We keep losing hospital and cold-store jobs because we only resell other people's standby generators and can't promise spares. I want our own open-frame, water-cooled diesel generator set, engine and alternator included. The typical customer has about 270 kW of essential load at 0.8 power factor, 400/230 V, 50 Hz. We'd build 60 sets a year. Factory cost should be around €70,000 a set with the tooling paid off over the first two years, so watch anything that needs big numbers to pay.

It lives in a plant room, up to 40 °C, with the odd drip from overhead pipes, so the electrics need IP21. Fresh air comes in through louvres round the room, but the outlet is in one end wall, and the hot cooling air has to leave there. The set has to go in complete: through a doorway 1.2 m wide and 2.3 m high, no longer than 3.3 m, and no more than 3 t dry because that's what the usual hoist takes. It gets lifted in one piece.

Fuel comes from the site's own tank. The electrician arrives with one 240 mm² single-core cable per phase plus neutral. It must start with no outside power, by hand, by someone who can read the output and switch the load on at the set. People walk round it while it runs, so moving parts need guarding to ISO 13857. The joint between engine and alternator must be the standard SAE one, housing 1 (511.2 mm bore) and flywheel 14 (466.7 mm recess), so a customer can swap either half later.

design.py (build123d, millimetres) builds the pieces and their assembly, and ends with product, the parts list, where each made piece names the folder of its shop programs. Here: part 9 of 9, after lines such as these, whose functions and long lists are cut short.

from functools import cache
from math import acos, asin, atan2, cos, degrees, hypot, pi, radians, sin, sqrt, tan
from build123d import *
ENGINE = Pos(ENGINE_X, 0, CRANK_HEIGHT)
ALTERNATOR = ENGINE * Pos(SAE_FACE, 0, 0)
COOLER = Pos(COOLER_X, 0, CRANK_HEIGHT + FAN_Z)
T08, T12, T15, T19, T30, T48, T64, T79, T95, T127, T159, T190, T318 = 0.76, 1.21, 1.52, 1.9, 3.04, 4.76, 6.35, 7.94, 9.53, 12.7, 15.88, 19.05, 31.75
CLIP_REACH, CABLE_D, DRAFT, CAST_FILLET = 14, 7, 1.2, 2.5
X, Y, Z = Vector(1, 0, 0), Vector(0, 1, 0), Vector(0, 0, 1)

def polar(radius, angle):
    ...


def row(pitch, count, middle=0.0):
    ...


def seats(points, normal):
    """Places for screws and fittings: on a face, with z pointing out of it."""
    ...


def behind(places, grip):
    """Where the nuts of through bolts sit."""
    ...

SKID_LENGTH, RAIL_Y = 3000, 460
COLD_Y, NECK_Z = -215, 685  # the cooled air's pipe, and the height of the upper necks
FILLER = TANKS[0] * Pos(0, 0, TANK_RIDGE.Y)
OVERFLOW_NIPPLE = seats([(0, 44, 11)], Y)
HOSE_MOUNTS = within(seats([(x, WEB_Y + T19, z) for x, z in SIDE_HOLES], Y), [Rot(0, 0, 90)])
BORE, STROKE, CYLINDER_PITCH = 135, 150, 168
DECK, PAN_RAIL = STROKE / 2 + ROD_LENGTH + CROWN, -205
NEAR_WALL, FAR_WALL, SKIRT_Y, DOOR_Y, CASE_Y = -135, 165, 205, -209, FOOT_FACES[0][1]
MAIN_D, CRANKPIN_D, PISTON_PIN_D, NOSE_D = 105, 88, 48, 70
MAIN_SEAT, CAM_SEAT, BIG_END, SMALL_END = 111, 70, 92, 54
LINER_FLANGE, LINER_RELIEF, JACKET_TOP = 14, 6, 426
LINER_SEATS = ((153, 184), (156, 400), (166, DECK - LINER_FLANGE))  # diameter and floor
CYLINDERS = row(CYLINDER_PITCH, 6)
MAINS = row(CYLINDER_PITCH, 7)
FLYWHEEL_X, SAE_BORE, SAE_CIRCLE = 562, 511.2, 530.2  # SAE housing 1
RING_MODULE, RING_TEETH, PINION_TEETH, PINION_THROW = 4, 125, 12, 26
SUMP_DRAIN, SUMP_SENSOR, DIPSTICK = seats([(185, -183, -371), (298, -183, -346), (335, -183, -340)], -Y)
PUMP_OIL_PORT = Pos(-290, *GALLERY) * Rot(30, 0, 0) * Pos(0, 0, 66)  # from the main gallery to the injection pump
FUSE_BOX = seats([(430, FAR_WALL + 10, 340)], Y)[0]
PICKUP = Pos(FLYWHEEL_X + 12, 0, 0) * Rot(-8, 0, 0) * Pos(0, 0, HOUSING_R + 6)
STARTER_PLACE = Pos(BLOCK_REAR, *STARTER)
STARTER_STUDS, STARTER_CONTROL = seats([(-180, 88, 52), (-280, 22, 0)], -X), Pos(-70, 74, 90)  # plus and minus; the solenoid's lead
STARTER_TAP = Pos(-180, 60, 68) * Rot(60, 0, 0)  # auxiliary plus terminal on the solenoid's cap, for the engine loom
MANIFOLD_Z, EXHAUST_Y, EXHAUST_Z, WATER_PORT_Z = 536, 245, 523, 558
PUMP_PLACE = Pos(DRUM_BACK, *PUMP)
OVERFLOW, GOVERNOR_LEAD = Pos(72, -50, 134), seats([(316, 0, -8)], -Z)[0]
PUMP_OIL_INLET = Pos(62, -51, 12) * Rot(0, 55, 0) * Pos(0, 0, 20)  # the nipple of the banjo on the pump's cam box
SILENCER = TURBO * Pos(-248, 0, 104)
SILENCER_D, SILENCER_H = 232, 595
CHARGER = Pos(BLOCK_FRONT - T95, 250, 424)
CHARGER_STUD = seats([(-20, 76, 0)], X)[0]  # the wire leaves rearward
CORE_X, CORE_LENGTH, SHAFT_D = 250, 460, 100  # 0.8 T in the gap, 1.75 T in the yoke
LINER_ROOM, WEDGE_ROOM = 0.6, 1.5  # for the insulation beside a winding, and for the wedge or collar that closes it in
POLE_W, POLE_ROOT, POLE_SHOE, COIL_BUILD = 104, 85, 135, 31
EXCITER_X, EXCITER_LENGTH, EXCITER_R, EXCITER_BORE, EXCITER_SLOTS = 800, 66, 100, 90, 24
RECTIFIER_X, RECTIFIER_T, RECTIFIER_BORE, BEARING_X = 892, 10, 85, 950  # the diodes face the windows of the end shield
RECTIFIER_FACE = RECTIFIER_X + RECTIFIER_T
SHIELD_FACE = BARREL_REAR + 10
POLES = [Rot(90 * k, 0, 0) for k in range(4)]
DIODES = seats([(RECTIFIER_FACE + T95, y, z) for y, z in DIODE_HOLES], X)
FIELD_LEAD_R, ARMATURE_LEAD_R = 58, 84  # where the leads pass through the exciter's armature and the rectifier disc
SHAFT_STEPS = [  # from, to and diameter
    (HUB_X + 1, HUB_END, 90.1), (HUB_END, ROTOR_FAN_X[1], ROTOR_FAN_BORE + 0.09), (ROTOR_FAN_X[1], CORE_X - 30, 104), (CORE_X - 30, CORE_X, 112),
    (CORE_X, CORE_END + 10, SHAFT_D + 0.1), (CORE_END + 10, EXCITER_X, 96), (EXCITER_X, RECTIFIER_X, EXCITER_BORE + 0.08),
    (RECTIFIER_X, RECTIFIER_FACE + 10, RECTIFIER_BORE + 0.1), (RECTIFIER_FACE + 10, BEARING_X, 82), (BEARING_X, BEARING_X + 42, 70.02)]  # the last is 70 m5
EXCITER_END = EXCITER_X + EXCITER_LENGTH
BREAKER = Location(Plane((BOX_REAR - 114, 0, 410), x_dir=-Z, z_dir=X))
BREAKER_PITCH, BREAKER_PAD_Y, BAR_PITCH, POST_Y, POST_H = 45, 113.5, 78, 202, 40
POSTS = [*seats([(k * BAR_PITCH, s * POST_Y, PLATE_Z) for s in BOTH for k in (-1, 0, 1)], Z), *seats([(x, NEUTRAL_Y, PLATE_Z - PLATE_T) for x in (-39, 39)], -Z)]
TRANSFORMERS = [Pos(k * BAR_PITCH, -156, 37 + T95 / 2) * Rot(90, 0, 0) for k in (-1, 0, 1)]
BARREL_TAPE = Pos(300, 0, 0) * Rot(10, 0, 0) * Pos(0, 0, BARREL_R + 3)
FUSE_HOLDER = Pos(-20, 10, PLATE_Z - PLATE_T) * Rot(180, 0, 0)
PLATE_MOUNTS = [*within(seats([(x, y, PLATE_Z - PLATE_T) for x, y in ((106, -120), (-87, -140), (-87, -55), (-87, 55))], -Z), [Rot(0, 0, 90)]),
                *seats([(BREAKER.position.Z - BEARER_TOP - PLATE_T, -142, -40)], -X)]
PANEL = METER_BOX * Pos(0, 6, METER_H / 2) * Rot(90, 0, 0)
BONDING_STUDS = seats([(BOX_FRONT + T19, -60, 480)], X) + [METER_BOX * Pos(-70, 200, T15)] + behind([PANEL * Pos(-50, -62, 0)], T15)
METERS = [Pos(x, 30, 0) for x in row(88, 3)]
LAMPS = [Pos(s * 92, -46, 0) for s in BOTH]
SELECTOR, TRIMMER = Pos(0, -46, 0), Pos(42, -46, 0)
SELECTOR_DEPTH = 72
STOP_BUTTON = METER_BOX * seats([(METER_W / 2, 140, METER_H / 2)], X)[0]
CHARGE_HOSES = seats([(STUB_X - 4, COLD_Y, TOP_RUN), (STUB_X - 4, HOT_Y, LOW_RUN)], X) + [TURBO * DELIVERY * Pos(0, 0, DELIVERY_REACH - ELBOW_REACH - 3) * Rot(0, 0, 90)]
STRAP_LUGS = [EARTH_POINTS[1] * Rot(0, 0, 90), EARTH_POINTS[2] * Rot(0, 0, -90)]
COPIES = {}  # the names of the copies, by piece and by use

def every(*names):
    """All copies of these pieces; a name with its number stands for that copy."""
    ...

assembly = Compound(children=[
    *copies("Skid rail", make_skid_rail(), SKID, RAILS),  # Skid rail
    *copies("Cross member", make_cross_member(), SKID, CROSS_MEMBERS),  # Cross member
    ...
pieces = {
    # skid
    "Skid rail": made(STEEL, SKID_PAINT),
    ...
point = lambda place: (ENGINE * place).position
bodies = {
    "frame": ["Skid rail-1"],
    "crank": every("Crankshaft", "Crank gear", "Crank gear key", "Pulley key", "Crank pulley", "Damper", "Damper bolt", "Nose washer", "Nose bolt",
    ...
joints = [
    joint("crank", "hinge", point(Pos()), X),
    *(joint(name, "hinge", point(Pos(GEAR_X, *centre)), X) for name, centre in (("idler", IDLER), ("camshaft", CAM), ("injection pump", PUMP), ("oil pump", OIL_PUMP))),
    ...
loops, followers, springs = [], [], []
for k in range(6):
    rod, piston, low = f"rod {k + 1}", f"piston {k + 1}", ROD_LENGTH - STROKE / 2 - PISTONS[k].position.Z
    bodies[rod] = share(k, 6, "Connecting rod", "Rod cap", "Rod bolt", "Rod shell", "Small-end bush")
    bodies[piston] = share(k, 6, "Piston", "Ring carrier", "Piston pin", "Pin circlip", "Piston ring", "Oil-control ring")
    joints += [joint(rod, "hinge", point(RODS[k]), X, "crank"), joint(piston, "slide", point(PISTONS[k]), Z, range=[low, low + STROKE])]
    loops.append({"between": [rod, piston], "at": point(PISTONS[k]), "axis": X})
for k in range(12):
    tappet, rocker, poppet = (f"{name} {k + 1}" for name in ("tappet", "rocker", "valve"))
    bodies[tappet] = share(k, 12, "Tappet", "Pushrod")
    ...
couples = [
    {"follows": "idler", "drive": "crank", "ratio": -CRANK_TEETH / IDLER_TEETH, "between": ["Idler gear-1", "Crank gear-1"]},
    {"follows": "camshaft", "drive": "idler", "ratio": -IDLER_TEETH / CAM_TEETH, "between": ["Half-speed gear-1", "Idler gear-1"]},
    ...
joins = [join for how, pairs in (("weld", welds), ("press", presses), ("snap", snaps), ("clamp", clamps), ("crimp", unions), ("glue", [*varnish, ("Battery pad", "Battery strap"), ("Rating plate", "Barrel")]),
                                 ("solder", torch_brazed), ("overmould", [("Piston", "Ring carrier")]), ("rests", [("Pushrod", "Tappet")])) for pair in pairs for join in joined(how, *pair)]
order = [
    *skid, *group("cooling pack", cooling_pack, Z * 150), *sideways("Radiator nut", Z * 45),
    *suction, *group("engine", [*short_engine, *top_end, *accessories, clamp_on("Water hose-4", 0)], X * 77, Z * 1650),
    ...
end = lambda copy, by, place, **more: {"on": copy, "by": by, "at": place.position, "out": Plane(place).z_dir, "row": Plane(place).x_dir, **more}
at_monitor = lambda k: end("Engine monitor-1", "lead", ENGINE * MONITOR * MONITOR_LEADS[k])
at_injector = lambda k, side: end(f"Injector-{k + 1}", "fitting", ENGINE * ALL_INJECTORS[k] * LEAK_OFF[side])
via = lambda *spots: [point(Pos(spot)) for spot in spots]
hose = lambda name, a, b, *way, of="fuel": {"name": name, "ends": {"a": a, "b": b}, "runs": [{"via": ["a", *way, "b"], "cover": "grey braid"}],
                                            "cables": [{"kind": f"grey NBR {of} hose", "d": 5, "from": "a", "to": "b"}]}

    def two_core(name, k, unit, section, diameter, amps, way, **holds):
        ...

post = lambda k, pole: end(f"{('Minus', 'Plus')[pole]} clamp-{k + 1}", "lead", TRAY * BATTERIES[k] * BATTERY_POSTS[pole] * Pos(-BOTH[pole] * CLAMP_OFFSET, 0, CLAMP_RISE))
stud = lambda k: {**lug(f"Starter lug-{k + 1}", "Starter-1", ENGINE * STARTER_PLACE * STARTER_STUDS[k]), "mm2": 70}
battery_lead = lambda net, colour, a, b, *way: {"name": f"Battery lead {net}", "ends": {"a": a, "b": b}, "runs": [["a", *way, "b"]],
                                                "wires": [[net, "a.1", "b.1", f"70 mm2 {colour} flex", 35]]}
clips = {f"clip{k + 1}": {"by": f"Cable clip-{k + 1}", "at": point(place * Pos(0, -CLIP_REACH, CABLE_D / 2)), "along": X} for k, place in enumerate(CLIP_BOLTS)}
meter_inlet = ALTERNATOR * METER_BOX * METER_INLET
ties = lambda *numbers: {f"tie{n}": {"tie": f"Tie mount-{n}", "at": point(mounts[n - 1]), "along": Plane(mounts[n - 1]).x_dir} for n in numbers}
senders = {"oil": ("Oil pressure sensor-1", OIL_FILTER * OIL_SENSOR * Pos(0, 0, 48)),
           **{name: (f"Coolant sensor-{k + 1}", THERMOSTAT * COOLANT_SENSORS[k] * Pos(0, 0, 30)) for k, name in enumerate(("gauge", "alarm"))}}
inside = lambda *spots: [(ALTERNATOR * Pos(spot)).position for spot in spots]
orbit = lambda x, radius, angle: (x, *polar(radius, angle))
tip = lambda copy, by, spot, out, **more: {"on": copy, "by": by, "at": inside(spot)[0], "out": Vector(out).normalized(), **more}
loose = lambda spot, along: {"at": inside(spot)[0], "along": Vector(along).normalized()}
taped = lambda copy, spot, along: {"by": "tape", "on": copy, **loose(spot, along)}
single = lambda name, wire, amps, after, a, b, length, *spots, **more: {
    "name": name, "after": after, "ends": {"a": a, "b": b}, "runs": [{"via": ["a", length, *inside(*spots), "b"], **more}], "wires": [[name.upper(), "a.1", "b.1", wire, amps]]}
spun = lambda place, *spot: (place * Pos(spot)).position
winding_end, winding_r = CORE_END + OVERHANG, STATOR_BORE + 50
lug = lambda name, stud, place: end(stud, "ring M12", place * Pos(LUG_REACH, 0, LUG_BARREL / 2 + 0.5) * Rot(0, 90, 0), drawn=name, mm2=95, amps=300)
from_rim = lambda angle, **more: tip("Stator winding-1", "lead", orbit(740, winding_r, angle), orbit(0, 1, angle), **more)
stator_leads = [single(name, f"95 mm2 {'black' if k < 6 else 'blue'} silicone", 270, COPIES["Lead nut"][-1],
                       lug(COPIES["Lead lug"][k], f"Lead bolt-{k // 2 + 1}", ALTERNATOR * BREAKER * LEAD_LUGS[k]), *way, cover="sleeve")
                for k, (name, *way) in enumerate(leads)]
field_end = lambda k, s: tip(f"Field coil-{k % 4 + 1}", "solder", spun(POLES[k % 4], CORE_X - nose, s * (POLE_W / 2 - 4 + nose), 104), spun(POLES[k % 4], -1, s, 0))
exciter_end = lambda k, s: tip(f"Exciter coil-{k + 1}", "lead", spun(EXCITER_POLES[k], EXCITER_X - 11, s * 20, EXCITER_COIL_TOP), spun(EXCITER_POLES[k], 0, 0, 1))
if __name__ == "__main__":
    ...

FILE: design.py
    def diode_leads(net, colour, numbers, x, ahead, pole, lengths):
        """The leads of three like diodes pass through the exciter's armature, are taped round the shaft, and are soldered to one end of the field."""
        angles, ring = [60 * n - 90 for n in numbers], SHAFT_STEPS[5][2] / 2 + 5
        through = lambda a: inside(*(orbit(at, FIELD_LEAD_R, a) for at in (RECTIFIER_FACE, EXCITER_END, EXCITER_X - 6)))
        return {"name": f"Rotor {net}", "after": "Rectifier circlip-1",
                "ends": {**{f"d{k}": tip(f"Diode-{n}", "solder", orbit(diode_tag, 79, a), orbit(0, -1, a)) for k, (n, a) in enumerate(zip(numbers, angles))},
                         "coil": tip(f"Field coil-{pole + 1}", "solder", spun(POLES[pole], x, -12, POLE_ROOT + WEDGE_ROOM), spun(POLES[pole], 0, 0.5, -1))},
                "holds": {f"t{k}": taped("Rotor shaft-1", orbit(x, ring, a + ahead), orbit(0, 1, a + ahead + 90)) for k, a in enumerate(angles)},
                "runs": [*({"via": [f"d{k}", lengths[0], *through(a), f"t{k}"], "cover": "sleeve"} for k, a in enumerate(angles)), ["t2", lengths[2], "coil"],
                         *([f"t{k}", lengths[1], *inside(*(orbit(x, ring, angles[k] + ahead + step) for step in (40, 80))), f"t{k + 1}"] for k in range(2))],
                "wires": [[net.upper(), f"d{k}.1", "coil.1", f"4 mm2 {colour} silicone", 29] for k in range(3)]}

    diode_tag = DIODES[0].position.X + 16
    rotor_wiring = [
        *(single(f"Armature {k + 1}", "6 mm2 white silicone", 41, "Rectifier circlip-1", tip("Armature winding-1", "lead", orbit(EXCITER_END + 22, ARMATURE_LEAD_R, 120 * k + 60), X),
                 tip(f"Diode plate-{k + 1}", "solder", orbit(RECTIFIER_FACE + T95, 88, 120 * k + 42), X), 80, orbit(RECTIFIER_FACE + 12, ARMATURE_LEAD_R, 120 * k + 60),
                 orbit(RECTIFIER_FACE + 31, 86, 120 * k + 51)) for k in range(3)),
        diode_leads("field plus", "red", (5, 1, 3), 738, 50, 1, (235, 117, 66)), diode_leads("field minus", "black", (6, 2, 4), 726, 80, 2, (265, 117, 66)),
        *(single(f"Varistor {sign}", f"1 mm2 {colour} silicone", 0.01, "Rectifier circlip-1", tip("Varistor-1", "lead", orbit(RECTIFIER_FACE + 16, 61, 60 + 10.4 * s), orbit(0, 1, 60 + 80 * s)),
                 tip(f"Diode-{n}", "solder", spun(DIODES[n - 1], 0, 0, 18), X), 60) for sign, colour, n, s in (("plus", "red", 3, 1), ("minus", "black", 2, -1))),
        *(single(f"Pole link {k - 1}", "6 mm2 white silicone", 50, "Coil wedge-8", field_end(k, -1), field_end(k + 1, 1), 52) for k in (2, 3, 4)),
        *(single(f"Exciter link {k + 1}", "1 mm2 white silicone", 2.5, "Exciter coil-8", exciter_end(k, -1), exciter_end(k + 1, 1), 96, orbit(EXCITER_X - 11, 158, 112.5 + 45 * k))
          for k in range(7))]

    box_ties = lambda *numbers: {f"tie{n}": {"tie": f"Plate tie mount-{n}", **loose(spun(BREAKER * PLATE_MOUNTS[n - 1], 0, 0, 9.5), Plane(BREAKER * PLATE_MOUNTS[n - 1]).x_dir)}
                                 for n in numbers}
    fuse_side = lambda s: tip("Fuse holder-1", "ferrule", spun(BREAKER * FUSE_HOLDER, -s * 40, 0, 24), Z * s, row=Y, pitch=17.5)
    instrument = lambda copy, place, depth, pitch, by="ferrule": tip(copy, by, spun(PANEL * place, 0, 0, -depth), Y, row=X, pitch=pitch)
    bond = lambda k, out: tip(every("Bonding nut")[k], "ring M6", BONDING_STUDS[k].position, out, row=Plane(BONDING_STUDS[k]).z_dir)
    lines = list(enumerate(zip("UVW", ("brown", "black", "grey")), 1))
    box_looms = [
        {"name": "Stator taps", "after": COPIES["Lead nut"][-1],
         "ends": {"stator": from_rim(102, pitch=3.5), "board": {"board": "Regulator board-1", "ref": "J1"}, "fuses": fuse_side(-1)},
         "holds": {**box_ties(5), "window": loose(orbit(738, 295, 102), orbit(0, 1, 102))},
         "runs": [{"via": run, "cover": "sleeve"} for run in (["stator", 80, "window"], ["window", 140, "fuses"], ["window", 100, "tie5", 68, "board"])],
         "wires": [*([phase, f"stator.{n}", f"fuses.{n}", f"1.5 mm2 {colour} silicone", 0.1] for n, (phase, colour) in lines),
                   ["TAP", "stator.4", "board.1", "1.5 mm2 white silicone", 2], ["N", "stator.5", "board.2", "1.5 mm2 blue silicone", 2]]},
        {"name": "Exciter field", "after": "@end shield",
         "ends": {"x": exciter_end(0, 1), "xx": exciter_end(7, -1), "board": {"board": "Regulator board-1", "ref": "J2", "after": COPIES["Lead nut"][-1]}},
         "holds": {"tie1": {**box_ties(1)["tie1"], "after": COPIES["Lead nut"][-1]}, "overhang": taped("Stator winding-1", orbit(774, winding_r + 3, 76), orbit(1, 1, -14))},
         "runs": [{"via": ["overhang", 260, *inside(orbit(756, 232, 94), orbit(755, 275, 99), (775, -75, 322)), "tie1", 65, "board"], "cover": "sleeve"},
                  ["overhang", 130, *inside(orbit(803, 200, 70)), "x"], ["overhang", 145, *inside(orbit(803, 200, 62)), "xx"]],
         "wires": [["BUS", "board.2", "x.1", "1 mm2 red silicone", 2.5], ["XX", "board.1", "xx.1", "1 mm2 violet silicone", 2.5]]},
        {"name": "Meter loom", "after": COPIES["Lead nut"][-1],
         "ends": {"fuses": fuse_side(1), "board": {"board": "Regulator board-1", "ref": "J3"}, "box": bond(0, -Z), "floor": bond(1, X), "panel": bond(2, Z),
                  "neutral": tip(every("Busbar bolt")[6], "ring M8", spun(BREAKER * POSTS[6], 0, 0, POST_H + T95), -Y, row=-X),
                  "contact": tip("Breaker-1", "lead", spun(BREAKER, -70, -90, 40), Z, row=Y, pitch=3),
                  **{f"ct{k + 1}": tip(f"Current transformer-{3 - k}", "ferrule", spun(BREAKER * TRANSFORMERS[2 - k], 0, 42, 30), -Y, row=Z, pitch=16) for k in range(3)},
                  **{name: instrument(f"{name}-1", place, 50, 30) for name, place in zip(("Ammeter", "Frequency meter", "Voltmeter"), METERS)},
                  "red": instrument("Red lamp-1", LAMPS[0], 48, 10), "green": instrument("Green lamp-1", LAMPS[1], 48, 10),
                  "trimmer": instrument("Voltage trimmer-1", TRIMMER, 24, 5, "solder"),
                  "selector": tip("Selector block-1", "ferrule", spun(PANEL * SELECTOR, 0, 0, -SELECTOR_DEPTH), Y,
                                  pins={str(4 * j + i + 1): spun(ALTERNATOR * PANEL * SELECTOR, u, v, -SELECTOR_DEPTH) for j, v in enumerate(row(12, 3)) for i, u in enumerate(row(10, 4))})},
         "holds": {**box_ties(2, 3, 4), "branch": loose((900, -214, 430), Z), "coils": loose((900, -214, 500), Z), "below": loose((715, -20, 458), -X), "above": loose((720, -28, 600), Z),
                   "loop": taped("Box front-1", (534, 30, 440), Z),  # from here up, slack for lifting the lid
                   "top": taped("Current transformer-1", (850, -172, 527), -X), "plate": taped("Breaker plate-1", (808, -82, 370), Z)},
         "runs": [{"via": run, "cover": "sleeve"} for run in (
             ["ct1", 112, "branch", 72, "coils"], ["ct2", 34, "branch"], ["ct3", 28, "coils"], ["coils", 85, "top", 90, *inside((806, -170, 527)), "tie2", 88, "tie3"],
             ["contact", 140, *inside((830, -90, 527), (800, -88, 524)), "tie3"], ["tie3", 115, *inside((770, -25, 462)), "below"],
             ["neutral", 145, *inside((757, 140, 452)), "tie4", 134, *inside((775, 36, 490), (745, -10, 464)), "below"], ["fuses", 118, *inside((765, 0, 500), (742, -16, 464)), "below"],
             ["board", 105, *inside((800, -100, 322)), "plate", 145, *inside((804, -84, 470)), "tie3"], ["box", 175, "loop"], ["below", 225, "loop", 310, "above"],
             *(["above", length, name] for name, length in (("selector", 75), ("Ammeter", 165), ("Frequency meter", 135), ("Voltmeter", 165), ("red", 145), ("green", 145),
                                                            ("trimmer", 135), ("floor", 95), ("panel", 175))))],
         "wires": [*([f"L{n}", f"fuses.{n}", f"selector.{n}", f"1 mm2 {colour} flex", 0.1] for n, (_, colour) in lines),
                   *([f"I{n}", f"ct{n}.1", f"selector.{n + 4}", f"1.5 mm2 {colour} flex", 4.5] for n, (_, colour) in lines),
                   *(["PE", a, b, "1.5 mm2 white flex", 4.5] for a, b in (("ct1.2", "ct2.2"), ("ct2.2", "ct3.2"), ("ct3.2", "selector.8"), ("selector.8", "floor.1"))),
                   *(["PE", "box.1", f"{stud}.1", "2.5 mm2 green-yellow flex"] for stud in ("floor", "panel")),
                   *([f"A{n}", f"selector.{n + 8}", f"Ammeter.{n}", "1.5 mm2 white flex", 4.5] for n in (1, 2)),
                   *([f"V{n}", f"selector.{n + 10}", f"Voltmeter.{n}", "1 mm2 black flex", 0.1] for n in (1, 2)),
                   *([net, a, b, f"1 mm2 {colour} flex", 0.1] for net, a, b, colour in (
                       ("L1", "selector.1", "Frequency meter.1", "brown"), ("L2", "selector.2", "red.1", "black"), ("L3", "fuses.3", "contact.1", "grey"),
                       ("CLOSED", "contact.2", "green.1", "orange"), ("N", "neutral.1", "Frequency meter.2", "blue"), ("N", "Frequency meter.2", "red.2", "blue"),
                       ("N", "red.2", "green.2", "blue"))),
                   ["TRIM", "board.1", "trimmer.1", "0.5 mm2 violet flex", 0.01], ["GND", "board.2", "trimmer.2", "0.5 mm2 white flex", 0.01]]},
        single("PE strap", "95 mm2 green-yellow flex", 0, COPIES["Earth nut"][-1], *(lug(COPIES["Strap lug"][k], f"Earth stud-{k + 2}", place) for k, place in enumerate(STRAP_LUGS)), 380)]

    harnesses = [
        *rotor_wiring, *stator_leads, *box_looms,
        two_core("Governor", 0, end("Injection pump-1", "lead", ENGINE * PUMP_PLACE * GOVERNOR_LEAD), 1.5, CABLE_D, 5,
                 [425, *via((375, -250, 250), (334, -230, 148), (294, -222, 80)), "clip2", 202, "clip1", 235, *via((-125, -225, 120))], **clips),
        two_core("Oil temperature", 1, end("Oil temperature sensor-1", "lead", ENGINE * SUMP_SENSOR * Pos(0, 0, 30)), 0.75, 6, 0.1,
                 [660, *via((385, -268, 240), (285, -250, 90), (251, -250, -69), (290, -258, -130)), "tie", 190, *via((320, -268, -320))],
                 tie={"tie": "Dipstick-1", "at": point(DIPSTICK * Pos(-1.5, 130, 68.5)), "along": Z}),
        two_core("Speed pickup", 2, end("Speed pickup-1", "lead", ENGINE * PICKUP * Pos(0, 0, 34)), 0.75, 6, 0.1, [540, *via((630, -265, 280), (690, -190, 250), (660, -50, 340))]),
        battery_lead("+24V", "red", post(1, 1), stud(0), 345, *via((315, 470, 70))),
        battery_lead("+12V", "black", post(0, 1), post(1, 0), 165, *via((-10, 468, -90))),
        battery_lead("0V", "black", post(0, 0), stud(1), 725, *via((-280, 468, -60), (200, 420, 50))),
        {"name": "Starter control", "ends": {"monitor": at_monitor(4), "starter": end("Starter-1", "lead", ENGINE * STARTER_PLACE * STARTER_CONTROL)}, "holds": ties(9),
         "runs": [["monitor", 235, "tie9", 460, *via((560, 190, 275), (470, 320, 250)), "starter"]],
         "cables": [{"kind": "2x2.5 cable", "d": 8, "from": "monitor", "to": "starter", "cores": [["0V", "1", "1", "black", 6], ["START", "2", "2", "yellow", 12]]}]},
        {"name": "Engine loom",
         "ends": {"monitor": {**at_monitor(5), "pitch": 4}, "fuses": end("Fuse box-1", "screw", ENGINE * FUSE_BOX * seats([(0, 34, 14)], Y)[0], pitch=12, mm2=10, amps=50),
                  "starter": end("Starter-1", "ring M6", ENGINE * STARTER_PLACE * STARTER_TAP, row=-X, mm2=10, amps=50),
                  "charger": end("Charger-1", "ring M8", ENGINE * CHARGER * CHARGER_STUD, row=Y, mm2=10, amps=50),
                  **{name: end(copy, "lead", ENGINE * place, pitch=2.5) for name, (copy, place) in senders.items()}},
         "holds": {**ties(*range(1, 9)), "rear": {"at": point(Pos(400, 182, 212)), "along": X}, "front": {"at": point(Pos(-565, 70, 545)), "along": Y}},
         "runs": [{"via": run, "cover": "tape"} for run in (
             ["monitor", 235, "tie8", 350, *via((545, 150, 265), (490, 195, 215)), "rear", 67, "tie5", 175, "tie4", 175, "tie3", 175, "tie2", 175, "tie1", 220, "tie6", 125,
              "tie7", 210, *via((-520, 165, 520)), "front"],
             ["fuses", 102, "rear"], ["rear", 232, *via((430, 230, 200), (360, 280, 175)), "starter"], ["tie3", 285, *via((-70, 230, 225), (-50, 330, 265)), "oil"],
             ["tie6", 270, *via((-470, 250, 400), (-470, 310, 420)), "charger"], ["front", 110, "gauge"], ["front", 110, "alarm"])],
         "wires": [["+24V", "starter.1", "fuses.1", "10 mm2 red", 35], ["CHARGE", "fuses.2", "charger.1", "10 mm2 red", 35], ["KEY", "fuses.3", "monitor.1", "2.5 mm2 red", 6],
                   *([f"{name.upper()} {sign}", f"monitor.{2 * k + pin + 1}", f"{name}.{pin}", f"0.75 mm2 {colour}", 0.1]
                     for k, name in enumerate(senders) for pin, sign, colour in ((1, "+", "brown"), (2, "-", "blue")))]},
        {"name": "Stop circuit",
         "ends": {"monitor": {**at_monitor(3), "pitch": 5}, "stop": end("Stop button-1", "screw", ALTERNATOR * behind([STOP_BUTTON], 47)[0], pitch=10)},
         "holds": {"tape": {"by": "tape", "on": "Barrel-1", "at": (ALTERNATOR * BARREL_TAPE).position, "along": X}},
         "runs": [["monitor", 450, *via((760, -130, 325)), "tape", 775, *via((1090, -85, 400), (1190, -120, 535), (1250, -110, 552)),
                   *((meter_inlet * Pos(x, 0, z)).position for x, z in ((-30, -9), (0, 0), (5, 50))), "stop"]],
         "wires": [["STOP", "monitor.1", "stop.1", "1.5 mm2 red", 5], ["RUN", "monitor.2", "stop.2", "1.5 mm2 red", 5]], "after": "@meter box"},
        *(hose(f"Leak-off {k + 1}", at_injector(k, 1), at_injector(k + 1, 0), 148, *via((MAINS[k + 1], -108, 658))) for k in range(5)),
        {"name": "Radiator overflow",
         "ends": {"neck": end("Filler neck-1", "fitting", COOLER * FILLER * OVERFLOW_NIPPLE[0]), "spout": {"by": "open", "at": spun(COOLER * HOSE_MOUNTS[0], 60, 0, 12), "out": Z}},
         "holds": {f"tie{k + 1}": {"tie": f"Hose mount-{k + 1}", "at": spun(COOLER * place, 0, 0, 10.5), "along": Z} for k, place in enumerate(HOSE_MOUNTS)},
         "runs": [["neck", 745, *(spun(COOLER * FILLER, 0, y, z) for y, z in ((300, 20), (450, 46), (512, -10), (512, -110), (486, -185))), "tie3", 478, "tie2", 478, "tie1", 60, "spout"]],
         "cables": [{"kind": "black EPDM hose 12x8", "d": 12, "from": "neck", "to": "spout"}]},
        hose("Leak-off return", at_injector(0, 0), end("Injection pump-1", "fitting", ENGINE * PUMP_PLACE * OVERFLOW),
             420, *via((-460, -130, 660), (-438, -168, 600), (-425, -170, 520), (-425, -182, 462), (-425, -235, 430), (-423, -272, 390))),
        {**hose("Pump oil feed", end("Injection pump-1", "fitting", ENGINE * PUMP_PLACE * PUMP_OIL_INLET, after="Injection pump-1"),
                end("Oil nipple-1", "fitting", ENGINE * PUMP_OIL_PORT * Pos(0, 0, 16)),
                480, *via((-372, -276, 243), (-320, -275, 253), (-283, -275, 279), (-250, -284, 322), (-246, -262, 362), (-256, -200, 362), (-275, -165, 310)), of="oil"),
         "after": "Oil nipple-1"},
    ]

    fit = lambda at, size, ra, **more: {"at": at, "size": size, "ra": ra, **more}
    drawing = lambda datums, *features: {"general": "ISO 2768-mK", "datums": datums, "features": features}
    main_seats, journals = ([(x, *polar(diameter / 2, 100)) for x in MAINS] for diameter in (MAIN_SEAT, MAIN_D))
    tolerances = {
        "Cylinder block": drawing([(CYLINDERS[3], SKIRT_Y - 12, PAN_RAIL), main_seats[-1]], *(fit(at, "H6", 1.6) for at in main_seats),
                                  *(fit((x, d / 2, DECK - depth), "H7", 1.6) for (d, _), depth in zip(LINER_SEATS, (255, 24)) for x in CYLINDERS)),
        "Cylinder liner": drawing([(80, 0, -LINER_FLANGE), (BORE / 2, 0, -STROKE)], fit((BORE / 2, 0, -STROKE), "H6", 0.8)),
        "Crankshaft": drawing([(FLYWHEEL_X, 0, 0), journals[-1]], *(fit(at, "h5", 0.4) for at in journals)),
        "Piston pin": drawing([(0, 0, PISTON_PIN_D / 2)], fit((0, 0, PISTON_PIN_D / 2), "h5", 0.2)),
        "End shield": drawing([(SHIELD_FACE, 0, 0), (BEARING_X, 0, 0)], fit((BEARING_X, 0, 0), "H7", 1.6)),
        "together": [["Barrel", "Stator core"], ["Cylinder block", "Flywheel housing"], ["Crankshaft", "Flywheel"]]}

    product = {
        "name": "Open-frame water-cooled diesel generator set, 300 kW",
        "yearly": 60,
        "pieces": {name: entry if "bought" in entry else {"folder": name.lower().replace(" ", "_").replace("-", "_"), **entry} for name, entry in pieces.items()},
        "bodies": bodies, "joins": joins, "joints": joints, "loops": loops, "couples": couples, "followers": followers, "springs": springs,
        "harnesses": harnesses, "tolerances": tolerances,
        "drives": [  # 20.5 bar mean and 130 bar peak on each piston give 2100 N m and 330 kW at 1500 rpm; the solenoid throws the pinion
            *({"joint": f"piston {n}", "by": [f"Cylinder liner-{n}", f"Piston-{n}"], "rated": 29300, "peak": 186000, "speed": 12200, "brake": False} for n in range(1, 7)),
            {"joint": "starter pinion", "by": ["Starter-1", "Starter pinion-1"], "rated": 150, "peak": 400, "speed": 300, "brake": False}],
        "tools": [{"on": "Rotor shaft-1", "at": (ALTERNATOR * Pos(CORE_X + CORE_LENGTH / 2, 0, 0)).position, "payload_kg": 0}],
        "order": order,
        "show": [
            {"move": {"start key": -60, "starter pinion": PINION_THROW}, "seconds": 0.6},
            {"move": {"start key": -30, "starter pinion": 0}, "seconds": 0.4},
            {"move": {"crank": 720, "turbine": 2160}, "seconds": 2.5, "steady": True},
            {"move": {"crank": 1440, "turbine": 4320, "breaker": 24, "selector": 45}, "seconds": 2.5, "steady": True}],
        "spec": {
            "size": [SKID_LENGTH, 1084, 2076], "grams": 2400000,
            "volts": 400, "amps": 540, "hz": 50, "watts": 300000, "ka": 4.5, "watts_lost": 20000, "ip": "IP21", "rpm": 1500,
            "loads": [{"joint": "crank", "newton_metres": 2100}],
            "flows": [
                {"of": "air", "bar": 1.5, "in": point(CHARGE_HOSES[2]), "out": point(Pos(0, COLD_Y, MANIFOLD_Z)), "bore": 5},
                {"of": "exhaust gas", "bar": 1.2, "in": point(Pos(0, EXHAUST_Y, EXHAUST_Z)), "out": point(SILENCER * Pos(0, 0, SILENCER_H + 80)), "bore": 20}],
            "mates": [["Flywheel housing-1", "SAE housing 1"], ["Adaptor-1", "SAE adaptor 1"], ["Flywheel-1", "SAE flywheel 14"], ["Coupling disc-1", "SAE disc 14"]]},
    }
